Subject: Framework tender, collaborative welding arms

We buy workshop equipment for the country's public technical colleges and railway depots. Welders are scarce, so we want a six-axis collaborative welding arm with an insulating mount. We expect to order 150 a year.

The arm must carry 10 kg at 1300 mm, measured from shoulder axis to last wrist axis. Base and shoulder must reach 100°/s and the other joints 150°/s. The base and last axis must turn 300° either way. Repeatability is to be 0.1 mm. People work beside it, to ISO 10218-1, and lead it by hand to store points. If power fails while it stands still, the tool face may sink 20 mm at most.

Our tables have M16 threads, 30 mm deep, on 220 × 360 mm. The mount may cover 350 × 500 mm and must keep stray welding current out of the arm. Some arms will move to pedestals with four M8 threads on a 170 mm circle. The tool face is ISO 9409-1-50-4-M6; our torch holders are insulated. The torch's hoses must be carried along the arm. Arm and mount together may weigh 55 kg.

Cabinets come under another lot. They supply 48 V DC through a slow 15 A fuse, a CAN bus and a 24 V stop line. Allow 350 W in a usual cycle. Workshops reach 40 °C, with grinding dust and hosing down, so we ask for IP66.

College technicians must be able to change a joint with hand tools. The ceiling price is €24,000 per arm, without cabinet and torch.

Your qualification papers show machining, grinding, fabrication and assembly in house, and regular suppliers of castings, forgings, extrusions, mouldings, printed parts, sheet metal, rubber goods, heat treatment, coatings and electronics. That suits us.

# The design

**What the shoulder has to hold**

The worst case is the arm stretched out level. The payload alone asks 98 N × 1.3 m = 128 N m of the shoulder. I estimate about 130 N m more for the arm's own weight, so 258 N m in all. The same estimate gives 113 N m at the elbow and 19 N m at the first wrist joint. The base carries no weight about its own axis, but it swings everything, and its bearing takes the whole tilting moment.

Remote motors with belts would lighten the forearm, but they would fill the joints that must turn 300° with cables inside, and a technician could not swap one joint. So each joint gets its own complete drive. A planetary gear with one arcminute of backlash would let the tool move 0.38 mm at 1300 mm, against 0.1 mm allowed. I choose strain wave gears.

The price ceiling argues against six different drives. I use three: one for base and shoulder, one for the elbow, one for all three wrist joints. The elbow's size 25 gear cannot serve the shoulder, because its 204 N m peak lies below the 258 N m held there.

| Joint | Held | Motor × ratio × 80% | Gear, average / peak |
|---|---|---|---|
| Shoulder | 258 N m | 2.2 × 160 × 0.8 = 282 N m | 281 / 484 N m |
| Elbow | 113 N m | 1.5 × 120 × 0.8 = 144 N m | 140 / 204 N m |
| Wrist | 19 N m | 0.45 × 100 × 0.8 = 36 N m | 36 / 70 N m |

At 120°/s the shoulder motor runs at 20 × 160 = 3200 rpm and gives back 40 V, of about 45 V at the bridge. A ratio of 180 would leave no voltage for torque.

**Links side by side**

The links are 612.7, 570.15 and 117.15 mm long, which makes 1300 mm. The forearm stands 148.4 mm beside the upper arm, so the tubes pass each other with 61 mm between them. A forked elbow would be stiffer, but the forearm would strike the fork.

The crossed roller bearing lies round the gear's cup. That keeps each joint short but sets its diameter: the large lip seal is 124 mm outside, so the housing is 128 mm. The wrist is 84 mm.

Housings and links are aluminium A356 sand castings with machined seats. Die casting tools would not pay back at 150 arms, and billet would waste most of its metal on right-angled hollow bodies. The upper arm is 94 mm across with a 6 mm wall. At the shoulder gear's peak it sees 484 N m / 34,300 mm³ = 14 MPa. The forearm, 80 mm with 4.5 mm, sees 204 / 19,100 = 11 MPa. Cast A356-T6 bears about 60 MPa in fatigue, so strength is ample; the sections are there for stiffness and castable walls.

**A joint that can be taken off**

Gear, motor and the brake's rings form a cartridge that is finished on the bench and pushed in from the output side. At the elbow a 90 mm motor passes a 94 mm bore, so its leads lie in a groove under its skin.

Links meet in sleeves over spigots, with radial sunk screws, a clocking dowel and an O-ring. A stuck-on EPDM band covers the screws and peels off. Axial flanges would need screw heads outside the round body, where people and hoses catch. Boards and brake are reached through a cap on the 45° face of each housing. The caps are moulded ABS: one tool makes three large caps per arm, another three small ones, and a third the cap of the bend behind the elbow.

**When the power goes**

A friction disc strong enough to hold the motor needs length and coil power. I use a pin that a spring pushes between the teeth of a ring. The ring is clamped on a double cone and is meant to slip before the gear is hurt. At the shoulder eight springs give 172 N, and 2 × 0.08 × 172 N × 18.3 mm / sin 9.9° = 2.9 N m, or about 467 N m at the output. That lies above the load and below the gear's 484 N m, which is a narrow margin, so the slip is set on each brake. Gear friction uses it up: at 80%, a load reaches 467 / 0.8 = 584 N m before the ring slips. So the slip must come down to 484 × 0.8 / 160 = 2.4 N m, the elbow's must drop too, and the sinking be worked out again.

The ring has eight teeth. A pin that first lands on a tooth can let the motor turn one pitch, 45°. If every joint does so at full stretch, with the tool pointing sideways, the tool face sinks 6.4 + 4.5 + 0.9 + 0.9 = 13 mm before the pins catch. The shoulder's ring then slips another 6.4 × 258 / (467 − 258) = 7.9 mm, gear friction left out: 21 mm in all, before the elbow's slip. Against that, when the power fails each driver board drops a resting joint's pin at once. It must also short the motor's leads, so that the arm only creeps until the pin catches; the switches, and room for them on the board, have to be worked out. A knob under the cap frees a dead joint by hand, but a raised arm then drops, so the cap over it carries a printed warning to prop the arm first.

**Current, heat and twist**

Supply and bus run through steel tubes on the joints' axes, 14 mm bore in the large joints and 8 mm in the wrist. Slip rings would allow endless turning, which nobody asks for, and add wearing contacts. The wires take the twist loosely between two ties. AWG16 runs to the elbow, where a 5 A fuse guards thinner wire to the wrist. The torch's hoses go outside in a strapped conduit, since they would need far larger joints.

At 40 °C the large driver boards worry me. I expect 8 W from each at rated current. A soft pad of 10 × 45 mm, squeezed to 3 mm, costs 8 × 0.003 / (6 × 0.00045) = 9 K on the way to an aluminium spreader, which is screwed to the drive. How warm the drive gets is still to be worked out: the shoulder motor adds 1.5 × 15² × 0.11 = 37 W.

Two absolute encoders sit in each joint. One step of 18 bits is 0.03 mm at full reach. Torque sensors in six joints would detect contact better, but the price rules them out; contact is found from motor current.

**Keeping the welding current out**

The mount is a phenolic laminate plate, 300 × 450 × 50 mm. Bolting the foot straight through with insulating bushes would hang everything on one cracked bush. Instead the M8 inserts sit in blind holes with 22 mm of laminate beneath. A 30 mm plate would leave 2 mm. From table washer to foot is 90 mm over the surface. With 500 N m of tilt along a diagonal, the farthest foot screw takes 500 × 0.183 / (0.183² + 2 × 0.098²) = 1.7 kN. What an insert bears in the laminate, screw preload included, is to be tested.

At the other end, the tool flange carries the ISO face. A ring with three buttons goes round it, and an adapter in front repeats its recess, threads and pin. Its collar in front of the ring is 66 mm across and would keep out holders that centre on the 63 mm rim, so the front 9 mm are turned to 63 mm. A fourth button on the flange releases the arm for hand guiding.

**Assembly and service**

The foot goes on the plate, then base, shoulder, upper arm, elbow, bend, forearm, wrist and tool flange. Each lead is tied and plugged as its joint goes on; the button ring, caps, bands and conduit follow. Plug pairs at both ends of the upper arm and at the forearm's front let those seams part without cutting a tie. At the other seams a tie is cut and renewed.

**Check against the tender**

- 10 kg: not shown yet for holding. The table leaves 23 N m at the shoulder, under a tenth, for the torch's hoses and any error in my 130 N m, which has to be summed part by part. The base bearing's tilting capacity at full reach is to be tested, and the controller limits acceleration so that each gear stays below its peak torque. The nominal lives of the shoulder and elbow gears are counted at 178 and 87 N m, so long work at full stretch shortens both, to (178 / 258)³ = 33% and (87 / 113)³ = 46%; the hours in a usual cycle have to be calculated.
- 1300 mm: met, 1300.0 mm.
- Speeds: designed for 120 and 180°/s; to be tested under load.
- 300° of turn: met for the bare arm, 360° either way; to be tested with the torch's hoses on. The strapped conduit keeps the elbow to its working side. The leads in the joints are wear parts.
- 0.1 mm: to be tested.
- ISO 10218-1 and contact detection: to be tested. The standard also wants a stop that survives a single fault; with one stop wire, that still has to be designed. At full reach 120°/s is 2.7 m/s, so I set the controller's limit beside people at 250 mm/s at the tool, until the contact tests give the final one.
- Sinking: missed. It is 13 mm until the pins catch, but the falling arm then makes the rings slip, to 21 mm or more. With the leads shorted, the 20 mm are to be tested.
- Table and pedestal faces: met. The M16 screws go 24 mm into the table. On a pedestal the arm stands without its plate, so the pedestal has to insulate. A steel one doesn't, so there the insulation is missed: it needs a laminate plate of its own, whose screws and thickness have to be worked out.
- Tool face: met, for holders that centre in the 31.5 mm recess and for those that centre on the 63 mm rim.
- Footprint: met, 300 × 450 mm; the supply plug stands 22 mm past one edge, before its cable.
- Insulation: met by layout on the table, with an electrical test to follow. The moving links have no earth wire, so the torch holder's insulation matters.
- Hoses: carried in a conduit 34.5 mm across, on two straps. Whether they fit is open: its bore isn't in the model yet, and we must ask the buyer for their size.
- 55 kg: met on my budget of 37.1 + 10.5 = 47.6 kg; to be weighed.
- 350 W: 7.3 A at 48 V, under the fuse; the cycle is to be tested.
- IP66 and 40 °C: to be tested.
- Joint change with hand tools: met by layout; the time is to be tested.
- €24,000: not costed; gears, motors and castings have to be quoted first. Shared drives, sand castings and the missing torque sensors serve it.

The model below has neither the switches that short the leads nor the pedestal's plate yet. Its release waits for the switches, a stop that survives a single fault and the sums left open above; the plate holds up pedestal arms only.

design.py (build123d, millimetres) builds the pieces and their assembly, and ends with product, the parts list, where each made piece names the folder of its shop programs. Its other words: bodies: what moves as one, the first standing still; joins: how the copies of a body hold; joints: a tree, each at 0 in the pose drawn; holds_by: the pair that keeps a setting, or hand, or load; stops: copies that meet at the end of a range; couples: gears, screws, belts and cables; cables: drawn only; order: each copy with the way it comes from, and how far; show: about six seconds of the product at work; stands: false if it is held, hung or bolted down; mounted: what a wall, door or bench holds; part_of: the larger machine; yearly: how many are made in a year; spec: the ratings, loads, sizes and flows of such a product; drives: what moves each axis; tools: tool points with their payload; unit: two parts of one bought reducer or screw; harnesses: wires and cables with their ends, holds and runs, cut to length. Part 1 of 4:

FILE: design.py
"""Six-axis collaborative welding arm, 10 kg and 1300 mm, on its insulating plate."""

import math
from collections import defaultdict
from dataclasses import dataclass
from functools import cache

from build123d import *


class Sizes:
    """The named sizes of one kind of joint."""

    def __init__(self, **sizes):
        vars(self).update(sizes)


# ---------------------------------------------------------------- axes
SHOULDER_HEIGHT, SHOULDER_OFFSET = 197, 187.5
UPPER_ARM, ELBOW_OFFSET, FOREARM = 612.7, 148.4, 570.15
WRIST_OFFSET, FLANGE_OFFSET = 117.15, 115.3
POSE = (2.5, -7.5, 8.5, -13.5, -14, 20)

# ---------------------------------------------------------------- fits and threads
SLIP, EASY, PRESS, BOND = 0.05, 0.1, 0.04, 0.06  # on the diameter; EASY where nothing is centred by it
GRIP = 0.01  # of a k5 bearing seat or an m6 dowel
CLOSE = 0.01  # H6 on h5: the pilots and bearing bores that centre a wave generator, and a dowel's free end
EDGE = 0.4  # lead-in chamfer
PITCH = {1.6: 0.35, 2: 0.4, 2.5: 0.45, 3: 0.5, 4: 0.7, 5: 0.8, 6: 1, 8: 1.25, 10: 1.5, 12: 1.75, 16: 2}
CLEAR = {1.6: 1.8, 2: 2.4, 2.5: 2.9, 3: 3.4, 4: 4.5, 5: 5.5, 6: 6.6, 8: 9, 16: 17.5}
HEAD = {1.6: 3, 2: 3.8, 2.5: 4.5, 3: 5.5, 4: 7, 5: 8.5, 6: 10, 8: 13, 16: 24}  # ISO 4762
KEY = {1.6: 1.5, 2: 1.5, 2.5: 2, 3: 2.5, 4: 3, 5: 4, 6: 5, 8: 6, 16: 14}
SINK = 2.24  # ISO 10642 head, in diameters
BOARD, BAND, GASKET, SQUEEZE = 1.6, 1.5, 1.5, 0.5
BAND_JOINT = 0.5  # between a band's ends
INDEX_MARK = (2, 0.4, 3)  # the cutter's diameter, depth and length
CORD, CORD_GROOVE = 1.5, (2, 1.2)  # a seam's O-ring, and the width and depth of its groove: squeezed 20%, 74% full
DRAW = 0.1  # a sleeve's sinks lie this much nearer its shoulder than the threads, so every screw bears and pulls the spigot home
SLEEVE_GAP = 0.3  # a housing's sleeve is this much shorter than its band, so that a spigot seats on its tip alone
DOWEL_FLOAT = 0.6  # a radial slot is this much longer than wide: the pilot centres, and the dowel only clocks
HOOD_RING = 25  # the O-ring between a gear's hood and its output flange
ROTOR_RIM = 4.5  # magnets and their yoke
KEY_ANGLE, FOREARM_KEY_ANGLE = 270, 180  # of the notch in a branch's sleeve, on the cap's side, and of that in the bend's front
CAST_GAP = 2.5  # the least room between a cored face and a drive or its boards
POCKET_FLOOR = 1  # under a brake spring
GROOVE_CORNER = 2.5  # of the groove for a motor's leads
BUSH, BUSH_SEAT = (3.5, 3, 2.5), 1  # the cable bush's wall, length and mouth radius, and how deep it lies in the output flange
SEAL_WIDTH, SPACER, PILLAR, PILLAR_STUD = 4, 2, 8, 6
STAR_TEETH, STAR_ROOT, SPRING_ROOM, BEARING_LIP = 8, 3.5, 0.8, 1.3
MAGNET, SENSOR_GAP, SENSOR_AT = (20, 33.5, 1.5), 1.4, 13.5  # an encoder's ring, its face from the board, and the radius of its sensor
ENCODER_HUB, ENCODER_HUB_LIP = (23, 4.3), 1
GUIDE_RIM, GUIDE_POST = 1.5, (3.5, 3, 7)  # the cable guide's flange, and its post's width, thickness and height
SADDLE, SADDLE_FLOOR, SADDLE_ANGLE = (8, 12, 6.5), 1.5, -22.5
CORNER_WEIGHT = 2.5  # how square a housing's bend is; 0.7 would be a torus
CAP_LIFT, GASKET_WEB, STOP_WALL = GASKET - SQUEEZE, 4, 1
PILLAR_ANGLES = (60, 220, 300)  # uneven, so that the boards go on one way only
SENSOR_PLUG_ANGLE, SENSOR_NOTCH = 225, 10  # on the boards

# ---------------------------------------------------------------- the two diameters of joint
# A joint's origin is where its axis (z, toward the output) crosses that of its branch (x).
# Brake, encoders and boards are measured from the rear face of the motor housing.
LARGE = Sizes(
    name="Large", d=128, wall=6, blend=65, seam=15, opening=(78.8, 60.4),
    cap_wall=2.5, cap_screw=3, cap_holes=(53, 32), cap_grip=5, cap_pocket=8.5, cap_boss=9,
    spigot=116, rim=88, radial=5, radials=12, radial_length=12, key=(4, 10), seal=124,
    gear_flange=8, ring=15, hood_plate=7.5, floor=6, out_screw=5, out_screws=12, out_length=12, dowel=5,
    motor=90, pilot_long=3, nose=48, bulkhead=5, ties=83, tie=4, notch=12, lead_groove=4.5,
    stator=76, rotor_bore=28, shaft_bore=19, hub_bore=24,
    cam_flange=50, cam_flange_width=4, cam_pilot=30, cam_circle=42, cam_screw=3, cam_length=8,
    front_bearing=("6806", 30, 42, 7), rear_bearing=("6805", 25, 37, 7), tube_bearing=("6803", 17, 26, 5),
    shaft_seal=(30, 37, 4), tube_seal=(18, 24, 4), snap_ring=(33.6, 38.2, 1.5),
    tube=18, tube_bore=14, plate_floor=4, plate_bore=76, cone=(36, 37.4), cone_ring=3.5, brake_ring=52, star=72, tooth=4,
    brake_circle=44, brake_holes=8, brake_screw=2.5, brake_length=10, star_gap=3, support=3, support_bore=50,
    spring=Sizes(wire=0.7, outer=4.4, coils=4.5, free=7.8, fitted=5.8),  # 10.7 N/mm, 21.5 N
    solenoid=(16, 18), solenoid_at=33, solenoid_thread=12, plunger=6, knob=9,
    pillars=33, encoder_board=75, driver_board=90, reliefs=[(37, 16, 43), (37, 16, -43)],  # in the driver board's edge, round the cap screws' bosses
    nudge=4.2, loop=27, bundle=4.2,  # a board's first shift, the bus loop's height and the bus's diameter
    cut=dict(motor=62, lead=105, link=125, encoders=40, brake=20, tube=56, branch=92, tube_signal=45, branch_signal=108, wrist=46),  # free lengths
    sensor_plug=30, plugs=dict(tube=(4, -21), branch=(4, 20), tube_signal=(-8, -23), branch_signal=(-3.5, 21), wrist=(-13, -14), motor=(30.5, 0), encoder=(-4, -35), brake=(-17.5, 0)),
)
SMALL = Sizes(
    name="Small", d=84, wall=4.5, blend=46, seam=4, opening=(55.6, 40.5),
    cap_wall=2, cap_screw=2.5, cap_holes=(42.5, 20), cap_grip=3.5, cap_pocket=6, cap_boss=7.5,
    spigot=74, rim=55, radial=4, radials=8, radial_length=8, key=(3, 8), seal=80,
    gear_flange=6, ring=10.5, hood_plate=5.5, floor=4, out_screw=3, out_screws=8, out_length=8, dowel=3,
    motor=62, pilot_long=2.5, nose=30, bulkhead=3.5, ties=56, tie=3, notch=10, lead_groove=3,
    stator=50, rotor_bore=16, shaft_bore=12, hub_bore=14.5,
    cam_flange=30, cam_flange_width=2.5, cam_pilot=19.5, cam_circle=24, cam_screw=2, cam_length=5,
    front_bearing=("6803", 17, 26, 5), rear_bearing=("6802", 15, 24, 5), tube_bearing=("6700", 10, 15, 4),
    shaft_seal=(17, 23, 3), tube_seal=(11, 17, 4), snap_ring=(21.3, 24.8, 1),
    tube=11, tube_bore=8, plate_floor=3, plate_bore=51, cone=(22, 23), cone_ring=2.5, brake_ring=34.5, star=49, tooth=3,
    brake_circle=28.5, brake_holes=4, brake_screw=1.6, brake_length=8, star_gap=2.5, support=2.5, support_bore=35,
    spring=Sizes(wire=0.5, outer=3, coils=3.5, free=4.6, fitted=3.5),  # 11.6 N/mm, 12.8 N
    solenoid=(11, 14), solenoid_at=23, solenoid_thread=8, plunger=4, knob=7,
    pillars=21, encoder_board=49.5, driver_board=61, reliefs=[],
    nudge=1, loop=21, bundle=2.6,
    cut=dict(motor=65, lead=95, link=105, encoders=35, brake=20, tube=31, branch=70, tube_signal=29, branch_signal=79),
    sensor_plug=20.8, plugs=dict(tube=(3.5, -13), branch=(3, 12), tube_signal=(-4.5, -12), branch_signal=(-6, 12.5), motor=(24.8, 0), encoder=(-3, -25), brake=(-12, 0)),
)
for f in (LARGE, SMALL):
    f.r = f.d / 2
    f.sleeve = f.d - 2 * BAND
    f.collar, f.seam_ring = f.spigot - 10, f.spigot - 8
    f.groove = f.seam_ring + 0.4  # the O-ring is stretched over the groove's inner wall, and stays there upside down
    f.peak = -f.plate_floor - f.cone_ring - 1  # ridge of the double cone
    f.star_back = f.peak - 0.5 - f.cone_ring
    f.preload_back = f.peak + 0.2
    f.spring_back = f.star_back + f.cone_ring - POCKET_FLOOR - f.spring.fitted
    f.plate_back = f.star_back - f.star_gap
    f.support_back = f.plate_back - f.support
    f.shaft_end = f.peak - 1
    f.tube_seat = f.shaft_end - 1
    f.encoder_at = f.support_back - SPACER
    f.motor_ring_at = f.encoder_at + SENSOR_GAP  # the two rings face the board from opposite sides
    f.output_ring_at = f.encoder_at - BOARD - SENSOR_GAP - MAGNET[2]
    f.tube_end = f.output_ring_at - ENCODER_HUB[1] + ENCODER_HUB_LIP
    f.board_bore, f.hub_boss = f.tube_bearing[1] + 1.5, f.tube_bearing[1] + 6
    f.bush = f.tube_bore + 2 * BUSH[0]
    f.liner = f.tube_bore - 0.2  # of the plastic at both ends of the cable tube, so that no wire touches a metal edge
    f.post_at = f.tube_bore / 2 - 0.7
    f.tie_at = f.post_at - f.bundle / 2
    f.driver_at = f.encoder_at - BOARD - PILLAR

# The large driver's half bridges give their heat to the drive, through a soft pad and a spreader that reaches over the encoder board.
THERMAL_PAD, THERMAL_PAD_AT = (10, 45, 3.5), 23
SPREADER_TOP, SPREADER_EDGE = LARGE.driver_at + THERMAL_PAD[2] - SQUEEZE, 10  # its straight edge is measured from the axis
SPREADER_BORES = ((36, 0), (57, 2.5), (LARGE.encoder_board + 2, 4))  # round the magnet ring, the encoder board's parts and that board, and how far under the top each begins
SPREADER_SCREW, SPREADER_ANGLES = (2.5, 10), (-65, 65)

# Caps stand on the seam plane. Shoulder and crown are ellipses (along, high, half length, half width) that lean by slope.
# sills: how far over its seat a screw's pocket opens out through the bevel, if it does, so that no feather edge is left there.
LARGE_CAP = Sizes(f=LARGE, slope=31, shoulder=(28, 42, 49, 52), crown=(32, 47.5, 41.5, 43.5), dome=2, lip=1.4, side=1.05, screws=(10, 10, 25, 25), sills=(None, None, 5, 5), ribs=())
SMALL_CAP = Sizes(f=SMALL, slope=31, shoulder=(25, 34, 33, 31.5), crown=(26.5, 37, 30, 28.5), dome=1.5, lip=1.4, side=1.05, screws=(8, 8, 25, 25), sills=(None, None, 0, 0), ribs=())
BEND_CAP = Sizes(f=LARGE, slope=0, shoulder=(0, 6, 74, 56), crown=(0, 19, 42, 30), dome=1, lip=1.5, side=1.5, screws=(8, 8, 8, 8), sills=(None,) * 4, ribs=(-25, 25))
CAP_RIB, SILL_ANGLE = 1.2, 35
CAP_ROUND = 1.5  # how far the rounds inside a cap run along each wall

# ---------------------------------------------------------------- the three sizes of drive
# rated: the gear's limit on average torque, which the motor reaches without end; life: the torque that the gear's nominal life is counted at; peak: its limit in starts and stops.
# cup, cup_room: the catalogue's length of the long flexspline, and the bore that it needs round it; pilot takes at least the catalogue's circular spline (110, 85, 60).
# springs: on the brake's cones (friction 0.08) they let the output slip at 467, 175 and 56 N m, between the peak and the 258, 113 and 19 N m that the outstretched arm asks with its payload.
# amps: rms in each phase; emf: volts peak between two leads at 1000 rpm; winding: ohms (hot) and mH between two leads, with 7 pole pairs (10 at the elbow). The gears pass on 80% of the torque.
# The elbow's motor is short, so it has a wide bore: its rotor, 53 across and 22 long, gives the rated torque at 15.5 kPa.
# At full speed the motors give back 40, 33 and 33 V, and need 43, 36 and 38 V for their rated torque; the bridge has 45 V after the cable's drop and its dead time.
SHOULDER = Sizes(
    name="Shoulder", f=LARGE, front=99, branch=65, band=18, next_band=18, face=117.5,
    gear=32, ratio=160, gear_long=37, flange=122, circle=116.5, pilot=110, teeth=81, spline=18, motor_pilot=84, o_ring=(87, 1.5),
    cup=42, cup_room=86, hood=93, gear_screw=3, gear_screws=24, gear_length=12, gear_dowel=(3, 8), radial_length=10,
    race=99, race_long=18, out_circle=70, stator_long=50, tie_length=25, motor_circle=100,  # its teeth lie too near the tie screws' circle, so the motor has a flange
    stator_bore=47, end_turns=6, rotor_recess=0, torque=(2.2, 6.5), amps=15, emf=12.5, winding=(0.11, 0.2),
    rated=281, life=178, peak=484, springs=8, speed=120, grams=(580, 150, 300, 380, 700, 900, 260),
)
ELBOW = Sizes(
    name="Elbow", f=LARGE, front=69, branch=65, band=18, next_band=14, face=ELBOW_OFFSET - 65,
    gear=25, ratio=120, gear_long=33, flange=116, circle=106, pilot=94, teeth=63.6, spline=14, motor_pilot=68, o_ring=(72, 1.5),
    cup=34, cup_room=67, hood=75, gear_screw=4, gear_screws=12, gear_length=12, gear_dowel=(4, 10), radial_length=12,
    race=81, race_long=18, out_circle=62, stator_long=30, tie_length=65, motor_circle=0,
    stator_bore=54, end_turns=4, rotor_recess=6, torque=(1.5, 3.5), amps=14, emf=9.2, winding=(0.11, 0.13),
    rated=140, life=87, peak=204, springs=4, speed=180, grams=(385, 80, 150, 470, 490, 410, 230),
)
WRIST = Sizes(
    name="Wrist", f=SMALL, front=58.5, branch=46, band=12, next_band=12, face=WRIST_OFFSET - 46,
    gear=17, ratio=100, gear_long=24, flange=78, circle=70.5, pilot=63, teeth=43.1, spline=10, motor_pilot=45.5, o_ring=(48, 1),
    cup=26.5, cup_room=45.5, hood=52, gear_screw=3, gear_screws=8, gear_length=8, gear_dowel=(3, 8), radial_length=8,
    race=55, race_long=12, out_circle=44, stator_long=22, tie_length=50, motor_circle=0,
    stator_bore=30, end_turns=4, rotor_recess=0, torque=(0.45, 1.2), amps=3.5, emf=11, winding=(0.9, 0.8),
    rated=36, life=31, peak=70, springs=4, speed=180, grams=(125, 25, 55, 150, 180, 150, 45),
)
WAIST_SHORTER = 6  # the first joint has the shoulder's drive in a shorter housing
WAIST = Sizes(**dict(vars(SHOULDER), name="Waist", front=SHOULDER.front - WAIST_SHORTER, face=SHOULDER.face - WAIST_SHORTER, branch=SHOULDER_OFFSET - SHOULDER.face))
for j in (WAIST, SHOULDER, ELBOW, WRIST):
    j.wall = j.f.wall
    j.seal_back = j.front - SEAL_WIDTH
    j.race_front = j.seal_back - 1
    j.seat = j.race_front - j.f.gear_flange
    j.gear_back = j.race_front - j.gear_long
    j.cup_back = j.gear_back + j.f.pilot_long + 1
    j.cup_end = j.cup_back + j.cup
    j.output = j.cup_end + j.f.hood_plate  # the gear's output face, inside the output flange
    j.bush_at = j.output + j.f.floor - BUSH_SEAT
    j.bored = j.gear_back - j.f.bulkhead - 1  # the pilot is bored on past the gear, through whatever the core has left there
    j.stator_front = j.gear_back - j.f.bulkhead - 1
    j.rear = j.stator_front - j.stator_long - 2
    j.stack = (j.stator_front - j.stator_long + j.end_turns, j.stator_front - j.end_turns)
    j.seal_front = j.gear_back - j.f.bulkhead + j.f.shaft_seal[2]
    j.nose_end = j.seal_front + SPRING_ROOM + j.f.front_bearing[3]
    j.cam_back = j.nose_end + 0.5
    j.cam_face = j.cam_back + j.f.cam_flange_width
    j.cam_front = j.cam_back + j.f.cam_length
MOTOR_SCREW = (3, 10)
BEND = Sizes(name="Bend", f=LARGE, wall=8, front=130, branch=ELBOW_OFFSET - ELBOW.face, band=ELBOW.next_band)

# ---------------------------------------------------------------- plate and foot
PLATE, PLATE_EDGE = (300, 450, 50), 2
TABLE_SCREWS, TABLE_WASHER = (220, 360), (17, 45, 6)  # washer: DIN 6340
TABLE_SCREW_LONG = 80
TABLE_TOP = TABLE_SCREW_LONG - TABLE_WASHER[2] - PLATE[2]  # over the screws' tips, which go 1.5 diameters into the table
FOOT_D, FOOT_RIM, FOOT_CIRCLE = 196, 20, 170
FOOT_HIGH = SHOULDER_HEIGHT - WAIST.face
FOOT_MOUTH = 116
FOOT_SEAL, FOOT_GROOVE = (150, 2.5), (3.4, 2)  # the O-ring in the sole, and its groove's width and depth
POCKET_R, POCKET_FLARE = 12, 28
FOOT_PINS, FOOT_PIN_CIRCLE = (38.5, 218.5), 184
FOOT_SLOT = (8, 6.03)  # the first pin stands in a slot that points to the second, and that in a hole as wide
INSERT_D, INSERT_LONG = 12, 18
PAD_X, PAD_WIDE, PAD_TOP, SOCKET_Z, SOCKET_BORE, SOCKET_HOLES = -94, 42, 57, 36, 22, 27
PAD_SPREAD, PAD_BLEND, PLUG_LONG, SUPPLY_SHOWN = 0.7, 3, 78, 36
SOCKET_DEEP, SOCKET_RING = 14, 25  # the O-ring lies between the socket's body and its screws
SOCKET_GROOVE = SOCKET_RING + 0.4
EARTH_AT, EARTH_POCKET, FOOT_TIE = 64.5, (16, 9), 60

# ---------------------------------------------------------------- links
ARM_D, ARM_LIP, ARM_FLARE = 94, 6, 20
ARM_WALL, ARM_MOUTH = 6, 87
ARM_PLAY = 0.08  # H8 on f7, as its spigots are turned and not ground
ARM_FROM = SHOULDER.branch + SHOULDER.band
ARM_LONG = UPPER_ARM - ARM_FROM - ELBOW.branch - ELBOW.band
MARK_AT, MARK = ARM_LONG - 60, (60, 7, 0.8)
FOREARM_D, FOREARM_LIP, FOREARM_FLARE = 80, 3, 14
FOREARM_WALL, FOREARM_MOUTH = 4.5, 52
TIE_MOUNT, TIE_INSET, TIE_HIGH, PLUG_INSET = (6, 16, 4), 45, 6.5, 20
FOREARM_FROM = BEND.front + WRIST.band
FOREARM_LONG = FOREARM - FOREARM_FROM - WRIST.branch - WRIST.band

# ---------------------------------------------------------------- tool end, along the last axis
ISO_SPIGOT, ISO_CIRCLE, ISO_RECESS, ISO_PIN = 63, 50, 31.5, 6  # ISO 9409-1-50-4-M6
ISO_PIN_ANGLE = 45  # from a thread
FLANGE_TURN = 202.5  # of the flange's pattern against the adapter's own, so that screw heads, threads and pins miss each other
TOOL_SHOULDER, TOOL_PORTS = 95, 84
TOOL_ROOM, TOOL_LEDGE, TOOL_WELL = 64, 92, 46
TOOL_BOARD, TOOL_BOARD_CIRCLE, TOOL_BOARD_ANGLES = 62, 54.5, (45, 135, 225)
TOOL_SOCKET_COLLAR = 11.5
TOOL_PLUGS = dict(bus=(-20, 3), signal=(-19, -7), socket=(10, -14), button=(6, 7))
TEACH_ANGLE, TEACH_BUTTON, TEACH_SCREWS = -90, (19, 8), 23
TEACH_BACKING = (55, 12, 62)  # inner diameter, height and arc of the guide button's flange
PANEL_SEAL, PANEL_SEAL_ROOM = 0.5, 0.4  # flat rubber under a button, free and fitted
RING_D, RING_END = 82, 127
RING_BORE, RING_FLOOR, RING_NECK = 77, 5, 60.5
ADAPTER_RING, ADAPTER_REBATE = 58, 0.8  # an O-ring in a rebate round the adapter's face shuts its bore and its screw holes off from the ring's room
RING_GAP, RING_CORD = 0.1, 1  # the ring stands off the flange on an O-ring, so that the adapter alone seats
RING_BUTTONS, BUTTON_AT, BUTTON_D = {"Blue": 0, "Red": -74, "Green": -102}, 112, 13
BUTTON_DEEP, BUTTON_THREAD, BUTTON_SEAT, BUTTON_NUT = 8.5, (10, 5.5), (14, 0.65), (12, 2)
LEAD_ANGLE, LEAD_AT, LEAD_D, TOOL_PLUG_LONG = 40, 104, 4, 33
RING_BOARD, RING_BOARD_CIRCLE, RING_BOARD_ANGLES = (61, 76), 68.5, (20, 145, 273)
RING_SPACER = (2.2, 4, 1)  # under each screw, it keeps the ring board's vias off the metal
RING_PLUGS = {"Lead": 82, "Blue": -26, "Red": -48, "Green": -128}
ADAPTER_D, ADAPTER_COLLAR, ADAPTER_END, PIN_PROUD = 66, 2, 138, 10  # in front of the collar the adapter has the ISO rim
ADAPTER_SCREW, ADAPTER_GRIP = 25, 9

# ---------------------------------------------------------------- conduit and straps
CONDUIT_D, CONDUIT_RIB, CONDUIT_PITCH = 34.5, 3, 5
STRAP_AT, STRAP_WIDE, STRAP_ANGLE, WEBBING = 367, 46, 225, 1.5
STRAP_SPREAD, STRAP_TAIL = (-9, 6), ((-44, -102), (2, -92), (22, 0), (32, 42), (-4, 66), (-20, 0))
BUCKLE_ANGLE, BUCKLE = 312, (24, 16, 54)
RED_STRAP_AT, RED_STRAP_WIDE, RED_STRAP_ANGLE, RED_STRAP_SPREAD = 258, 20, 10, 14


# ================================================================ holes
@dataclass(frozen=True)
class Bore:
    """A hole from its mouth. thread: how deep it is tapped; head: a counterbore's diameter and depth."""
    at: tuple
    way: tuple
    d: float
    depth: float
    thread: float = 0
    blind: bool = False
    sink: float = 0
    head: tuple = ()
    ream: bool = False
    fine: float = 0

    @property
    def pitch(self):
        return self.fine or PITCH[self.d]

    @property
    def plane(self):
        """At the mouth, with z out of the hole."""
        return Plane(self.at, z_dir=-Vector(self.way))


def polar(r, angle, z=0):
    return (r * math.cos(math.radians(angle)), r * math.sin(math.radians(angle)), z)


def spaced(count, first=None):
    return [(180 / count if first is None else first) + k * 360 / count for k in range(count)]


def tapped(d, grip):
    """A blind thread for a screw that goes grip deep."""
    thread = math.ceil(round(2 * (grip + 1.5 * PITCH[d]), 3)) / 2
    return dict(d=d, thread=thread, depth=thread + math.ceil(4 * PITCH[d]) / 2, blind=True)


def axial(circle, angles, z, way, **hole):
    return [Bore(polar(circle / 2, a, z), (0, 0, way), **hole) for a in angles]


def radial(across, angles, z, plane=Plane.XY, **hole):
    turned = lambda p: tuple(plane.from_local_coords(p))
    return [Bore(turned(polar(across / 2, a, z)), turned(polar(-1, a)), **hole) for a in angles]


def sleeve_holes(f, shoulder, long, plane=Plane.XY):
    """long: from the shoulder to the sleeve's edge, with its sign"""
    return radial(f.sleeve, spaced(f.radials), shoulder + long / 2, plane, d=CLEAR[f.radial], depth=(f.sleeve - f.spigot) / 2 + 0.5, sink=SINK * f.radial + 0.6)


def spigot_holes(f, tip, long, screw=0):
    """Blind, so that none passes the seam's O-ring by"""
    z = tip + long / 2 + math.copysign(DRAW, long)
    return radial(f.spigot, spaced(f.radials), z, **tapped(f.radial, (screw or f.radial_length) + 0.3 - (f.sleeve - f.spigot) / 2))


def key_hole(f, tip, long, angle):
    """For the dowel that clocks a spigot in its sleeve's notch"""
    d, pin = f.key
    return radial(f.spigot, [angle], tip + long / 2, d=d, depth=pin + 0.2 - (f.sleeve - f.spigot) / 2, blind=True, ream=True)


def seam_plane(f, lift=0):
    """The face that a cap closes on, at 45 degrees to axis and branch; z points into the cap."""
    return Plane((-f.seam / 2, 0, -f.seam / 2), x_dir=(1, 0, -1), z_dir=(-1, 0, -1)).offset(lift)


def cap_spots(f):
    """The cap screws on the seam plane."""
    u, v = f.cap_holes
    return [(-u, -v), (-u, v), (u, -v), (u, v)]


def outward(u, v):
    """The way from a cap screw to the nearest wall."""
    return math.degrees(math.atan2(2 * v, u))


def cap_seats(c):
    return [long - c.f.cap_grip for long in c.screws]


def cap_threads(f):
    seam = seam_plane(f)
    return [Bore(tuple(seam.from_local_coords((u, v, 0))), tuple(-seam.z_dir), **tapped(f.cap_screw, f.cap_grip)) for u, v in cap_spots(f)]


def gear_holes(j):
    return axial(j.circle, spaced(j.gear_screws), j.race_front, -1, d=CLEAR[j.gear_screw], depth=j.f.gear_flange, head=(HEAD[j.gear_screw] + 0.5, j.gear_screw))


def gear_threads(j):
    return axial(j.circle, spaced(j.gear_screws), j.seat, -1, **tapped(j.gear_screw, j.gear_length - j.f.gear_flange + j.gear_screw))


def gear_dowels(j):
    """They keep the gear, and the encoders that ride on it, from turning in the housing"""
    d, long = j.gear_dowel
    return axial(j.circle, spaced(2), j.seat, -1, d=d, depth=long / 2, blind=True, ream=True)


def output_holes(j):
    f = j.f
    return axial(j.out_circle, spaced(f.out_screws), j.output + f.floor, -1, d=CLEAR[f.out_screw], depth=f.floor)


def output_dowel(j):
    return axial(j.out_circle, [0], j.output + j.f.floor, -1, d=j.f.dowel, depth=j.f.floor, ream=True)


def tie_holes(f, z, depth):
    return axial(f.ties, spaced(4), z, 1, d=CLEAR[f.tie], depth=depth)


def tie_threads(j):
    """In the circular spline, or in a flanged motor housing."""
    f, z = j.f, j.rear if j.motor_circle else j.gear_back
    return axial(f.ties, spaced(4), z, 1, **tapped(f.tie, j.tie_length - z + j.rear + f.support_back))


def motor_flange_holes(j):
    return axial(j.motor_circle, spaced(8), j.gear_back - j.f.bulkhead, 1, d=CLEAR[MOTOR_SCREW[0]], depth=j.f.bulkhead)


def motor_holes(j):
    return tie_threads(j) if j.motor_circle else tie_holes(j.f, j.rear, j.gear_back - j.rear)


def cam_threads(j):
    f = j.f
    return axial(f.cam_circle, spaced(4), j.cam_face, -1, d=f.cam_screw, depth=f.cam_flange_width, thread=f.cam_flange_width)


def saddle_thread(f):
    wall = (f.motor - f.plate_bore) / 2 + 0.3
    return radial(f.motor, [SADDLE_ANGLE], f.plate_back / 2, d=2.5, depth=wall, thread=wall)


def encoder_hub_thread(f):
    wall = (f.hub_boss - f.tube_bearing[1]) / 2 + 0.2
    return radial(f.hub_boss, [180], f.tube_end + 1.3, d=2, depth=wall, thread=wall)


def star_holes(f):
    return axial(f.brake_circle, spaced(f.brake_holes, 45), f.star_back, 1, d=CLEAR[f.brake_screw], depth=f.cone_ring, head=(f.spring.outer + 0.3, f.cone_ring - POCKET_FLOOR))


def preload_threads(f):
    return axial(f.brake_circle, spaced(f.brake_holes, 45), f.preload_back + f.cone_ring, -1, d=f.brake_screw, depth=f.cone_ring, thread=f.cone_ring)


def support_threads(f):
    through = dict(depth=f.support, thread=f.support)
    spreader = axial(f.ties, SPREADER_ANGLES, f.support_back, 1, d=SPREADER_SCREW[0], **through) * (f is LARGE)
    return axial(2 * f.pillars, PILLAR_ANGLES, f.support_back, 1, d=2.5, **through) + spreader + axial(2 * f.solenoid_at, [180], f.support_back, 1, d=f.solenoid_thread, fine=0.75, **through)


TOP = PLATE[2]
TABLE_HOLES = [Bore((a * TABLE_SCREWS[0] / 2, b * TABLE_SCREWS[1] / 2, TOP), (0, 0, -1), CLEAR[16], TOP) for a, b in ((1, 1), (-1, 1), (-1, -1), (1, -1))]
INSERT_THREADS = axial(FOOT_CIRCLE, spaced(4), TOP, -1, **tapped(INSERT_D, INSERT_LONG))  # blind, so that no metal bridges the plate
PLATE_DOWELS = axial(FOOT_PIN_CIRCLE, FOOT_PINS, TOP, -1, d=6, depth=15, blind=True, ream=True)
FOOT_HOLES = axial(FOOT_CIRCLE, spaced(4), FOOT_RIM, -1, d=CLEAR[8], depth=FOOT_RIM)
FOOT_DOWEL = axial(FOOT_PIN_CIRCLE, FOOT_PINS[1:], 0, 1, d=FOOT_SLOT[1], depth=FOOT_RIM, ream=True)
SOCKET_HOLE = [Bore((PAD_X, 0, SOCKET_Z), (1, 0, 0), SOCKET_BORE, 40)]
SOCKET_THREADS = [Bore((PAD_X, a * SOCKET_HOLES / 2, SOCKET_Z + b * SOCKET_HOLES / 2), (1, 0, 0), **tapped(3, 5)) for a in (-1, 1) for b in (-1, 1)]
EARTH_THREAD = [Bore((0, EARTH_AT, EARTH_POCKET[1]), (0, 0, 1), **tapped(4, 8))]
ISO_THREADS = axial(ISO_CIRCLE, spaced(4, FLANGE_TURN), FLANGE_OFFSET, -1, **tapped(6, ADAPTER_GRIP))
ISO_DOWEL = axial(ISO_CIRCLE, [FLANGE_TURN + ISO_PIN_ANGLE], FLANGE_OFFSET, -1, d=ISO_PIN, depth=PIN_PROUD, blind=True, ream=True)
TOOL_BOARD_THREADS = axial(TOOL_BOARD_CIRCLE, TOOL_BOARD_ANGLES, TOOL_LEDGE, 1, **tapped(2.5, 5))
TOOL_WALL = (SMALL.d - TOOL_ROOM) / 2
TOOL_SOCKET_THREAD = radial(SMALL.d, [0], TOOL_PORTS, d=8, depth=TOOL_WALL + 1, thread=TOOL_WALL + 1, fine=1, head=(TOOL_SOCKET_COLLAR + 0.5, 1 + PANEL_SEAL_ROOM))
TEACH_HOLES = radial(SMALL.d, [TEACH_ANGLE - TEACH_SCREWS, TEACH_ANGLE + TEACH_SCREWS], TOOL_PORTS, d=CLEAR[2], depth=TOOL_WALL + 0.5, head=(4.5, 3))
RING_WALL = (RING_D - RING_BORE) / 2
BUTTON_HOLES = radial(RING_D, RING_BUTTONS.values(), BUTTON_AT, d=BUTTON_THREAD[0] + 0.2, depth=RING_WALL + 1, head=BUTTON_SEAT)
LEAD_HOLE = radial(RING_D, [LEAD_ANGLE], LEAD_AT, d=LEAD_D + 3, depth=RING_WALL + 1)
RING_BOARD_THREADS = axial(RING_BOARD_CIRCLE, RING_BOARD_ANGLES, RING_END - RING_FLOOR, 1, d=2, thread=3, depth=3.7, blind=True)
ADAPTER_LONG = ADAPTER_END - FLANGE_OFFSET
ADAPTER_HOLES = axial(ISO_CIRCLE, spaced(4, FLANGE_TURN), ADAPTER_END, -1, d=CLEAR[6], depth=ADAPTER_LONG, head=(HEAD[6] + 0.5, ADAPTER_LONG - ADAPTER_SCREW + ADAPTER_GRIP))
ADAPTER_DOWEL = axial(ISO_CIRCLE, [FLANGE_TURN + ISO_PIN_ANGLE], FLANGE_OFFSET, 1, d=ISO_PIN + GRIP + CLOSE, depth=PIN_PROUD + 1, blind=True, ream=True)
# The adapter's own face is ISO 9409-1-50-4-M6 again, for the torch holder.
TORCH_DOWEL = axial(ISO_CIRCLE, [ISO_PIN_ANGLE], ADAPTER_END, -1, d=ISO_PIN, depth=PIN_PROUD, blind=True, ream=True)
TORCH_THREADS = axial(ISO_CIRCLE, spaced(4, 0), ADAPTER_END, -1, **tapped(6, 12))
SPREADER_HIGH = LARGE.support_back - SPREADER_TOP
SPREADER_HOLES = axial(LARGE.ties, SPREADER_ANGLES, SPREADER_TOP, 1, d=CLEAR[SPREADER_SCREW[0]], depth=SPREADER_HIGH, head=(HEAD[SPREADER_SCREW[0]] + 0.5, 1))
SPREADER_PILLAR_HOLES = axial(2 * LARGE.pillars, PILLAR_ANGLES[::2], SPREADER_TOP, 1, d=5.2, depth=SPREADER_BORES[-1][1])


# ================================================================ features that many pieces share
def spin(points, plane=Plane.XY, mode=Mode.ADD, arc=360):
    """Revolves an outline of (diameter, z) about the z axis of plane."""
    with BuildSketch(Plane(plane.origin, plane.x_dir, -plane.y_dir)) as outline:
        Polygon(*[(d / 2, z) for d, z in points], align=None)
    return revolve(outline.sketch, Axis(plane.origin, plane.z_dir), arc, mode=mode)


def annulus(bore, d, z0, z1, plane=Plane.XY, mode=Mode.ADD):
    return spin([(bore, z0), (d, z0), (d, z1), (bore, z1)], plane, mode)


def stepped(rows, end, side, edge=EDGE, first=0, last=0):
    """One side of a turned outline from rows of (diameter, z at which it begins), with its corners chamfered. side: 1 outside, -1 inside; first, last: other chamfers at its ends."""
    points = []
    for k, (d, z0) in enumerate(rows):
        z1 = rows[k + 1][1] if k + 1 < len(rows) else end
        drop = [side * (d - rows[n][0]) / 2 if 0 <= n < len(rows) else math.inf for n in (k - 1, k + 1)]
        a, b = (own if own and v == math.inf else edge if v > 2 * edge else 0 for v, own in zip(drop, (first, last)))
        points += [(d - 2 * side * a, z0)] * bool(a) + [(d, z0 + a), (d, z1 - b)] + [(d - 2 * side * b, z1)] * bool(b)
    return points


def turn(profile):
    outside, inside = profile
    return spin(outside + inside[::-1])


def drill(holes):
    """Cuts the holes out of the piece that is being built."""
    cutters = []
    for h in holes:
        mouth = [(h.sink, -0.5), (h.sink, 0), (h.d, (h.sink - h.d) / 2)] if h.sink else [(h.head[0], 0), h.head, (h.d, h.head[1])] if h.head else [(h.d, 0)]
        core = h.d - h.pitch if h.thread and h.blind else h.d
        end = [(h.d, h.thread), (core, h.thread)] * (core < h.d) + [(core, h.depth), (0, h.depth + 0.3 * core * h.blind)]
        cutters.append(spin([(0, mouth[0][1]), *mouth, *end], Plane(h.at, z_dir=h.way), Mode.PRIVATE))
    add(cutters, mode=Mode.SUBTRACT)


def hexagon(flats, z0, z1, mode=Mode.ADD, plane=Plane.XY):
    with BuildSketch(plane.offset(z0)) as outline:
        RegularPolygon(flats / 2, 6, major_radius=False)
    return extrude(outline.sketch, z1 - z0, mode=mode)


def slot_out(inner, wide, z0, z1, angle=0):
    """A round-ended notch from the radius inner out through the rim."""
    with BuildSketch(Plane.XY.offset(z0)) as outline:
        with Locations(polar(inner + 30, angle)):
            SlotOverall(60, wide, rotation=angle)
    return extrude(outline.sketch, z1 - z0, mode=Mode.SUBTRACT)


def dowel_slots(d, circle, angles, z, depth):
    """Radial slots for dowels that are fast in the other piece. depth: from the face at z, with its sign"""
    wide = d + GRIP + CLOSE
    with BuildSketch(Plane.XY.offset(z)) as outline:
        for angle in angles:
            with Locations(polar(circle / 2, angle)):
                SlotOverall(wide + DOWEL_FLOAT, wide, rotation=angle)
    extrude(outline.sketch, depth, mode=Mode.SUBTRACT)


def notch_size(f, long):
    """Width and depth of the notch that takes a spigot's dowel."""
    return f.key[0] + GRIP + CLOSE, (long + f.key[0]) / 2 + 0.5


def finish_sleeve(f, shoulder, long, angle):
    """The O-ring's groove and the dowel's notch. shoulder: the plane that the spigot stops on, with z out of the sleeve"""
    (wide, deep), (notch, notch_deep) = CORD_GROOVE, notch_size(f, long)
    annulus(f.groove, f.groove + 2 * wide, -deep, 0, shoulder, Mode.SUBTRACT)
    with BuildSketch(shoulder.offset(long)) as outline:
        with Locations(polar(f.spigot / 2, angle)):
            Rectangle(f.d - f.spigot, notch, rotation=angle)
    extrude(outline.sketch, -notch_deep, mode=Mode.SUBTRACT)


def index_marks(f, edge, angles):
    """Nicks beside a band, which the joints are zeroed by. edge: the plane that they run back from."""
    d, deep, long = INDEX_MARK
    for angle in angles:
        annulus(0, d, -long, 0, Plane(edge.from_local_coords(polar(f.r + d / 2 - deep, angle)), z_dir=edge.z_dir), Mode.SUBTRACT)


# ================================================================ housings and caps
BRANCH = Plane.YZ


def blend(rings, weights):
    """The skin that rings steer, as four quarters. A ring is its centre (x, z), its long half axis (x, z) and its half width."""
    square = [(1, 0), (1, 1), (0, 1), (-1, 1), (-1, 0), (-1, -1), (0, -1), (1, -1), (1, 0)]
    return [Face.make_bezier_surface([[(x + a * u, b * r, z + a * w) for a, b in square[k:k + 3]] for (x, z), (u, w), r in rings],
                                     [[w, w * math.sqrt(0.5), w] for w in weights]) for k in (0, 2, 4, 6)]


def ring_toward(a, b, far):
    """The ring that lies so far from a on the way to b, measured along their sides."""
    share = far / math.dist((*a[0], a[2]), (*b[0], b[2]))
    mix = lambda p, q: p + share * (q - p)
    return tuple(map(mix, a[0], b[0])), tuple(map(mix, a[1], b[1])), mix(a[2], b[2])


def closed(skin):
    """The solid within a skin that is open at both ends."""
    shell = Shell(skin)
    edges = [e for face in shell.faces() for e in face.edges()]
    return Solid(Shell([*shell.faces(), *(Face(rim) for rim in Wire.combine(e for e in edges if edges.count(e) == 1))]))


def elbow(j, wall=0):
    """The smooth right-angled body of a housing, or with wall the room in it."""
    f = j.f
    r, front = f.r - wall, (SMALL.r if j is BEND else f.r) - wall
    barrel, branch = lambda z, r: ((0, z), (r, 0), r), lambda x: ((x, 0), (0, r), r)
    third = (j.front - f.blend) / 3
    skin = blend([barrel(j.front, front), barrel(j.front - third, front), barrel(f.blend + third, r), barrel(f.blend, r)], (1, 1, 1, 1))
    skin += blend([barrel(f.blend, r), ((0, 0), (r, r), r), branch(f.blend)], (1, CORNER_WEIGHT, 1))
    if j.branch > f.blend + 1:
        skin += blend([branch(f.blend), branch(j.branch)], (1, 1))
    return closed(skin)


def sleeve_long(j):
    return j.band - SLEEVE_GAP


def housing_outside(j):
    f = j.f
    with BuildPart() as body:
        add(elbow(j))
        annulus(0, f.sleeve, j.branch - 1, j.branch + sleeve_long(j), BRANCH)
        if j is BEND:
            annulus(0, SMALL.sleeve, j.front - 1, j.front + sleeve_long(WRIST))
    return body.part


def housing_room(j):
    """The cast room between the gear's ring and the branch's collar, less the bosses of the cap screws"""
    f = j.f
    with BuildPart() as room:
        add(elbow(j, j.wall))
        split(bisect_by=Plane.XY.offset(j.front - 4 if j is BEND else j.seat - f.ring), keep=Keep.BOTTOM)
        split(bisect_by=BRANCH.offset(j.branch - 4), keep=Keep.BOTTOM)
        if f is LARGE:
            fillet(room.faces().filter_by(GeomType.PLANE).edges(), 2.5)
        for u, v in cap_spots(f):
            with BuildSketch(seam_plane(f, 4)):
                with Locations(Vector(u, v) + Vector(polar(8, outward(u, v)))):
                    SlotCenterToCenter(16, f.cap_boss, rotation=outward(u, v))
            extrude(amount=-4 - 4 * f.cap_screw, mode=Mode.SUBTRACT)
        if j in (WAIST, SHOULDER):
            annulus(0, f.motor + 2 * CAST_GAP, j.rear, j.gear_back)
    return room.part


def sleeve_bore(f, z, long):
    """The bore that takes a spigot, from the shoulder at z that it stops on."""
    return [(f.collar, z - 5), (f.collar, z), (f.spigot, z), (f.spigot, z + long - EDGE), (f.spigot + 2 * EDGE, z + long)]


def front_bore(j):
    """Pilot and seat of the gear and bore of the lip seal"""
    f = j.f
    if j is BEND:
        return sleeve_bore(SMALL, j.front, sleeve_long(WRIST))
    return [(j.pilot, j.bored), (j.pilot, j.seat - EDGE), (j.pilot + 2 * EDGE, j.seat), (j.flange + 0.5, j.seat), (j.flange + 0.5, j.seal_back),
            (f.seal, j.seal_back), (f.seal, j.front - EDGE), (f.seal + 2 * EDGE, j.front)]


def bore_out(points, plane=Plane.XY):
    spin([(0, points[0][1]), *points, (points[-1][0], points[-1][1] + 1), (0, points[-1][1] + 1)], plane, Mode.SUBTRACT)


def branch_holes(j):
    return sleeve_holes(j.f, j.branch, j.band, BRANCH)


def front_holes(j):
    return sleeve_holes(SMALL, j.front, WRIST.band) if j is BEND else gear_threads(j) + gear_dowels(j)


def mark_angles(j):
    """Of the index marks round the branch, and round the front."""
    return ((KEY_ANGLE, KEY_ANGLE - 180), (0,)) if j is WRIST else ((KEY_ANGLE,), ())


def housing(j):
    f = j.f
    with BuildPart() as part:
        add(housing_outside(j))
        split(bisect_by=seam_plane(f), keep=Keep.BOTTOM)
        add(housing_room(j), mode=Mode.SUBTRACT)
        bore_out(front_bore(j))
        bore_out(sleeve_bore(f, j.branch, sleeve_long(j)), BRANCH)
        finish_sleeve(f, BRANCH.offset(j.branch), sleeve_long(j), KEY_ANGLE)
        if j is BEND:
            finish_sleeve(SMALL, Plane.XY.offset(j.front), sleeve_long(WRIST), FOREARM_KEY_ANGLE)
        for edge, angles in zip((BRANCH.offset(j.branch), Plane.XY.offset(j.front)), mark_angles(j)):
            index_marks(f, edge, angles)
        drill(front_holes(j) + branch_holes(j) + cap_threads(f))
    return part.part


def cap_body(c, wall=0):
    """A cap as a solid on its seam plane, or with wall the room in it: skirt, bevel and domed crown."""
    along, down, _ = polar(1, c.slope)

    def ring(u, z, a, b, rise=0):
        return (u + rise * down, z + rise * along), (a * along, -a * down), b

    (long, wide), (u, z, a, b), (cu, cz, ca, cb) = c.f.opening, c.shoulder, c.crown
    rim = ((0, CAP_LIFT), (long - c.lip * wall, 0), wide - c.side * wall)
    shoulder = ring(u, z, a - 0.9 * wall, b - 0.9 * wall, -0.55 * wall)
    crown = ring(cu, cz, ca - 0.35 * wall, cb - 0.35 * wall, -wall)
    top = [ring(cu, cz, share * ca, share * cb, c.dome - wall) for share in (0.55, 0.1)]
    skin, start = [], rim
    for corner, beyond in ((shoulder, crown), (crown, top[0])):
        before, after = (ring_toward(corner, other, CAP_ROUND * bool(wall)) for other in (start, beyond))
        skin += blend([start, before], (1, 1))
        if wall:
            skin += blend([before, corner, after], (1, 1, 1))
        start = after
    return closed(skin + blend([start, *top], (1, 1, 1)))


def cap_outside(c):
    f = c.f
    with BuildPart() as body:
        add(cap_body(c))
        for x, y, _ in (polar(1, angle) for angle in c.ribs):  # fine ribs down the bevel
            high, low = (Vector(u + a * x, b * y, z - CAP_RIB / 4) for u, z, a, b in (c.crown, c.shoulder))
            long = (low - high).length
            spin([(0, 0), (CAP_RIB, 2), (CAP_RIB, long - 2), (0, long)], Plane(high, (low - high).cross(Vector(0, 0, 1)), low - high))
        for (u, v), seat, sill in zip(cap_spots(f), cap_seats(c), c.sills):
            hole = CLEAR[f.cap_screw]
            spin([(0, 0), (hole, 0), (hole + seat / 50, seat), (f.cap_pocket, seat), (f.cap_pocket + 2, seat + 30), (0, seat + 30)], Plane((u, v, 0)), Mode.SUBTRACT)
            if sill is not None:
                with BuildSketch(Plane((u, v, seat + sill), polar(1, math.copysign(SILL_ANGLE, v)))):
                    Rectangle(f.cap_pocket, f.cap_pocket - 1, align=(Align.MIN, Align.CENTER))
                extrude(amount=20, taper=-2, mode=Mode.SUBTRACT)
    return body.part

def cap_room(c):
    """The room in a cap, less the screw bosses, which run into the skirt"""
    f = c.f
    with BuildPart() as room:
        add(cap_body(c, f.cap_wall))
        for (u, v), seat in zip(cap_spots(f), cap_seats(c)):
            tall = f is LARGE and seat > 3 * f.cap_wall
            with BuildSketch(Plane.XY.offset(seat - f.cap_wall if tall else -1)):
                with Locations(Vector(u, v) + Vector(polar(5, outward(u, v)))):
                    SlotCenterToCenter(10, f.cap_pocket + 2 + tall, rotation=outward(u, v))
            extrude(amount=50, taper=-2, mode=Mode.SUBTRACT)
            if tall:  # a sleeve carries the screw's load down to the seam
                spin([(0, 0), (CLEAR[f.cap_screw] + 4.6, 0), (CLEAR[f.cap_screw] + 5.3, seat), (0, seat)], Plane((u, v, 0)), Mode.SUBTRACT)
    return room.part


def cap_stops(f):
    """Collars that pass through the gasket: the screws clamp on them, and they set its squeeze"""
    with BuildPart() as stops:
        for u, v in cap_spots(f):
            annulus(CLEAR[f.cap_screw] + 0.1, CLEAR[f.cap_screw] + 2 * STOP_WALL, 0, CAP_LIFT, Plane((u, v, 0)))
    return stops.part


def cap(c):
    with BuildPart() as part:
        add(cap_outside(c))
        add(cap_room(c), mode=Mode.SUBTRACT)
        add(cap_stops(c.f))
    return part.part


def gasket_outline(f):
    with BuildSketch() as outline:
        Ellipse(*(half - 0.4 for half in f.opening))
        Ellipse(*(half - 0.4 - GASKET_WEB for half in f.opening), mode=Mode.SUBTRACT)
        for u, v in cap_spots(f):
            with Locations(Vector(u, v) + Vector(polar(5, outward(u, v)))):
                SlotCenterToCenter(10, f.cap_screw + 6.5, rotation=outward(u, v))
        Ellipse(*(half - 0.6 for half in f.opening), mode=Mode.INTERSECT)
        with Locations(*cap_spots(f)):
            Circle(CLEAR[f.cap_screw] / 2 + STOP_WALL, mode=Mode.SUBTRACT)
    return outline.sketch


def gasket(f):
    with BuildPart() as part:
        extrude(gasket_outline(f), GASKET)
    return part.part


def band_arc(f):
    return 360 - math.degrees(BAND_JOINT / f.r)


def band(f, wide):
    """A strip wrapped round a sleeve; its ends meet on the x axis."""
    with BuildPart() as part:
        spin([(f.sleeve + BOND, 0), (f.d + BOND, 0), (f.d + BOND, wide), (f.sleeve + BOND, wide)], arc=band_arc(f))
    return part.part


# ================================================================ turned parts of a drive
def flange_profile(j):
    """A cap that centres on the hood of the gear's bearing."""
    f = j.f
    return (stepped([(f.spigot - SLIP, j.seal_back)], j.face, 1),
            stepped([(j.hood, j.seal_back), (f.tube_bearing[1], j.output), (f.bush, j.bush_at), (f.rim, j.output + f.floor)], j.face, -1, 0.3))


def flange_key(j):
    return key_hole(j.f, j.face, -j.next_band, 0)


def flange_holes(j):
    return spigot_holes(j.f, j.face, -j.next_band, j.radial_length) + flange_key(j)


def output_flange(j):
    with BuildPart() as part:
        turn(flange_profile(j))
        drill(output_holes(j) + output_dowel(j) + flange_holes(j))
    return part.part


def tube_profile(j):
    """Bonded into the output flange; its other end floats in its bearing, so that it can grow with heat. A taper leads it into its lip seal, and the lip's track is hardened and ground."""
    f = j.f
    seat, back, taper, end = f.tube_bearing[1] - BOND / 2, j.rear + f.tube_end, j.rear + f.tube_seat + 0.3, j.bush_at
    outside = stepped([(seat, back), (f.tube, taper), (seat, j.output)], end, 1, 0.3)
    return [(d, z + 2 * ((d, z) == (f.tube, taper))) for d, z in outside], stepped([(f.tube_bore, back)], end, -1, 0.3)


def bush_profile(f):
    return stepped([(f.bush + 2 * PRESS, 0)], BUSH[1], 1, 0.2), [(f.liner, 0), (f.liner, BUSH[1])]


def cable_bush(f):
    with BuildPart() as part:
        turn(bush_profile(f))
        fillet(part.edges().group_by(Axis.Z)[-1].filter_by(GeomType.CIRCLE).sort_by(SortBy.RADIUS)[0], BUSH[2])
    return part.part


def encoder_hub_profile(f):
    """Carries the output's magnet ring. Its lip stops on the tube's end and so sets the sensor's gap; a set screw holds it, so the joint comes apart."""
    (d, long), end = ENCODER_HUB, f.output_ring_at + MAGNET[2]
    return (stepped([(f.hub_boss, f.output_ring_at - long), *[(d, f.output_ring_at - 0.9)] * (d > f.hub_boss), (MAGNET[0] - BOND, f.output_ring_at)], end, 1, 0.3),
            stepped([(f.tube_bore + 0.4, f.output_ring_at - long), (f.tube_bearing[1], f.tube_end)], end, -1, 0.2, first=0.5))


def encoder_hub(f):
    with BuildPart() as part:
        turn(encoder_hub_profile(f))
        drill(encoder_hub_thread(f))
    return part.part


def cable_guide(f):
    """Lines the driver board's bore with a rounded mouth. The bus is tied to its post, which keeps the twist from the plugs and the wires off the turning tube."""
    wide, thick, high = GUIDE_POST
    bore, top = f.liner, BOARD + GUIDE_RIM
    with BuildPart() as part:
        spin([(bore, 0), (f.board_bore - 0.2, 0), (f.board_bore - 0.2, BOARD), (f.board_bore + 2.5, BOARD), (f.board_bore + 2.5, top), (bore, top)])
        fillet(part.edges().filter_by(GeomType.CIRCLE).sort_by(SortBy.RADIUS)[:2], 0.6)
        with BuildSketch(Plane.XZ.offset(-f.post_at)):
            with Locations((0, top + high / 2)):
                Rectangle(wide, high)
            with Locations((0, top + high - GUIDE_RIM / 2)):
                Rectangle(wide + 2, GUIDE_RIM)
        extrude(amount=-thick)
    return part.part


def shaft_profile(j):
    f = j.f
    front = f.front_bearing[1]
    _, rear, _, rear_wide = f.rear_bearing
    _, seal, seal_wide = f.tube_seal
    back = j.rear + f.shaft_end
    rows = [(f.hub_bore + PRESS, back), (rear + GRIP, j.rear - 1), (f.rotor_bore - BOND, j.rear - 1 + rear_wide), (front + GRIP, j.stack[1]), (front + 2.5, j.nose_end),
            (f.cam_flange, j.cam_back), (f.cam_pilot - CLOSE, j.cam_face)]
    return stepped(rows, j.cam_front, 1, 0.3), stepped([(f.shaft_bore, back), (seal, j.cam_front - seal_wide)], j.cam_front, -1, 0.3)


def motor_shaft(j):
    with BuildPart() as part:
        turn(shaft_profile(j))
        drill(cam_threads(j))
    return part.part


def motor_profile(j):
    """Its pilot centres in a ground recess of the circular spline. The nose holds the shaft seal and, floating on a wave spring, the front bearing."""
    f = j.f
    flange = [(j.pilot - 0.4, j.gear_back - f.bulkhead)] * bool(j.motor_circle)
    return (stepped([(f.motor, j.rear), *flange, (j.motor_pilot - CLOSE, j.gear_back), (f.nose, j.gear_back + f.pilot_long)], j.nose_end, 1),
            stepped([(f.stator + BOND, j.rear), (f.stator - 2, j.stack[1]), (f.shaft_seal[1], j.gear_back - f.bulkhead), (f.front_bearing[2] + CLOSE, j.seal_front)], j.nose_end, -1))


def lead_notch(j):
    """Where the motor's leads leave its housing: inner radius, width, z from and to."""
    return j.f.stator / 2 - j.f.notch, j.f.notch, j.rear, j.stack[0]


def motor_housing(j):
    with BuildPart() as part:
        turn(motor_profile(j))
        drill(motor_holes(j) + motor_flange_holes(j) * bool(j.motor_circle))
        slot_out(*lead_notch(j))
    return part.part


def brake_plate_profile(f):
    """The rear bearing locates the shaft both ways: its outer ring lies between this lip and a snap ring, its inner between the shaft's shoulder and the brake hub."""
    _, _, outer, wide = f.rear_bearing
    end = wide - 1 + BEARING_LIP
    return (stepped([(f.motor, f.plate_back), (f.stator + BOND - CLOSE, 0), (outer + 4.5, 1.5)], end, 1),
            stepped([(f.plate_bore, f.plate_back), (outer + CLOSE, -f.plate_floor), (outer - 3, wide - 1)], end, -1, 0.2))


def snap_groove(f):
    """Diameter, z from and to."""
    _, d, thick = f.snap_ring
    return d, -1 - thick, -1 + SLIP


def lead_groove(f):
    """The motor's leads lie in it, under the cartridge's skin, while that passes the housing's pilot."""
    with BuildSketch() as outline:
        with Locations((f.motor / 2, 0)):
            RectangleRounded(2 * f.lead_groove, f.notch, GROOVE_CORNER)
    return outline.sketch


def brake_plate(f):
    with BuildPart() as part:
        turn(brake_plate_profile(f))
        annulus(0, *snap_groove(f), mode=Mode.SUBTRACT)
        extrude(lead_groove(f), f.plate_back, mode=Mode.SUBTRACT)
        drill(tie_holes(f, f.plate_back, -f.plate_back) + saddle_thread(f))
    return part.part


def cone_d(f, z):
    low, high = f.cone
    return high - (high - low) * abs(z - f.peak) / (f.cone_ring + 0.5)


def hub_profile(f):
    """The motor's magnet ring lies in a recess of the large hub, and on a collar of the small one."""
    _, _, outer, wide = f.tube_bearing
    body, nose, back, seat = f.cone[0] - 0.4, f.rear_bearing[1] + 2.5, f.motor_ring_at, f.motor_ring_at + MAGNET[2]
    collar = body if f is LARGE else MAGNET[0] - BOND
    outside = [(collar - 0.6, back), (collar, back + 0.3), *[(collar, seat), (body, seat)] * (f is SMALL), (body, f.star_back - 0.2),
               (f.cone[0], f.star_back), (f.cone[1], f.peak), (f.cone[0], 2 * f.peak - f.star_back), (nose, 2 * f.peak - f.star_back), (nose, -1.3), (nose - 0.6, -1)]
    mouth = [(MAGNET[1] + BOND, back), (outer + 2, seat)] if f is LARGE else [(outer + 2, back)]
    return outside, stepped([*mouth, (outer + BOND / 2, f.tube_seat - wide), (f.shaft_bore + 1.5, f.tube_seat), (f.hub_bore, f.shaft_end - 0.2)], -1, -1, 0.3)


def cone_ring_profile(f, d, z0):
    z1 = z0 + f.cone_ring
    return stepped([(d, z0)], z1, 1, 0.3), [(cone_d(f, z0), z0), (cone_d(f, z1), z1)]


def star_profile(f):
    return cone_ring_profile(f, f.star, f.star_back)


def preload_profile(f):
    return cone_ring_profile(f, f.brake_ring, f.preload_back)


def star_outline(f):
    """A narrow ring with slim teeth: the pin has little to stop, and the motor turns under 30 degrees before it catches, or up to 45 if the pin first lands on a tooth."""
    with BuildSketch() as outline:
        Circle(f.brake_ring / 2)
        for angle in spaced(STAR_TEETH)[:STAR_TEETH // 2]:
            Rectangle(f.star, f.tooth, rotation=angle)
        Circle(f.star / 2, mode=Mode.INTERSECT)
        fillet([v for v in outline.vertices() if Vector(v).length < f.star / 2 - 1 and abs(v.Y) > 1], STAR_ROOT)
    return outline.sketch


def brake_star(f):
    with BuildPart() as part:
        extrude(Pos(0, 0, f.star_back) * star_outline(f), f.cone_ring, (0, 0, 1))
        bore_out(star_profile(f)[1])
        drill(star_holes(f))
    return part.part


def preload_ring(f):
    with BuildPart() as part:
        turn(preload_profile(f))
        drill(preload_threads(f))
    return part.part


def brake_spring(f):
    return ring(f.spring.outer - 2 * f.spring.wire, f.spring.outer, 0, f.spring.fitted, 0)


def solenoid_plate(f):
    with BuildPart() as part:
        annulus(f.support_bore, f.motor, f.support_back, f.plate_back)
        extrude(lead_groove(f), f.support_back, mode=Mode.SUBTRACT)
        drill(tie_holes(f, f.support_back, f.support) + support_threads(f))
    return part.part


@cache
def make_heat_spreader():
    """Two pillars place it, and its rim stands on the solenoid plate, on thermal paste."""
    with BuildPart() as part:
        annulus(0, LARGE.motor, SPREADER_TOP, LARGE.support_back)
        for d, under in SPREADER_BORES:
            annulus(0, d, SPREADER_TOP + under, LARGE.support_back, mode=Mode.SUBTRACT)
        split(bisect_by=Plane.YZ.offset(SPREADER_EDGE))
        for inner, wide, angle in LARGE.reliefs:
            slot_out(inner, wide, SPREADER_TOP, LARGE.support_back, angle)
        drill(SPREADER_HOLES + SPREADER_PILLAR_HOLES)
    return part.part


def turned(profile):
    with BuildPart() as part:
        turn(profile)
    return part.part


# ================================================================ boards, top side up
BOARD_ANGLES = [-a for a in PILLAR_ANGLES]


def round_board(d, bore, circle, angles, hole=2.7, notches=()):
    with BuildPart() as part:
        annulus(bore, d, 0, BOARD)
        drill(axial(circle, angles, BOARD, -1, d=hole, depth=BOARD))
        for inner, wide, angle in notches:
            slot_out(inner, wide, 0, BOARD, angle)
    return part.part


def joint_board(f, d):
    """Outline of a board that stands on the pillars, round the cable tube and clear of the solenoid and of the plug below."""
    wide = f.solenoid[0] + 1.5
    notches = [(f.solenoid_at - wide / 2, wide, 180)] + [(f.sensor_plug - SENSOR_NOTCH / 2, SENSOR_NOTCH, SENSOR_PLUG_ANGLE), *f.reliefs] * (d == f.driver_board)
    return dict(d=d, bore=f.board_bore, circle=2 * f.pillars, angles=BOARD_ANGLES, notches=notches)


TOOL_BOARD_SHAPE = dict(d=TOOL_BOARD, bore=0, circle=TOOL_BOARD_CIRCLE, angles=[-a for a in TOOL_BOARD_ANGLES])
RING_BOARD_SHAPE = dict(d=RING_BOARD[1], bore=RING_BOARD[0], circle=RING_BOARD_CIRCLE, angles=[-a for a in RING_BOARD_ANGLES], hole=2.2)


# ================================================================ bought parts of a drive
def spline_threads(j):
    d, long = MOTOR_SCREW
    return axial(j.motor_circle, spaced(8), j.gear_back, 1, **tapped(d, long - j.f.bulkhead)) if j.motor_circle else tie_threads(j)


def race_threads(j):
    f = j.f
    return axial(j.out_circle, spaced(f.out_screws), j.output, -1, d=f.out_screw, depth=f.hood_plate - 0.8, thread=f.hood_plate - 0.8)


def cam_holes(j):
    return axial(j.f.cam_circle, spaced(4), j.cam_front, -1, d=CLEAR[j.f.cam_screw], depth=j.cam_front - j.cam_face)


@cache
def make_circular_spline(j):
    f, back = j.f, j.gear_back
    bore, cord = j.o_ring
    with BuildPart() as part:
        annulus(j.teeth + 0.4, j.pilot - 0.4, back, back + j.spline)
        annulus(0, j.motor_pilot, back, back + f.pilot_long + 0.3, mode=Mode.SUBTRACT)
        annulus(bore - 0.4 * cord, bore + 2.4 * cord, back, back + 0.8 * cord, mode=Mode.SUBTRACT)
        drill(spline_threads(j))
    return part.part
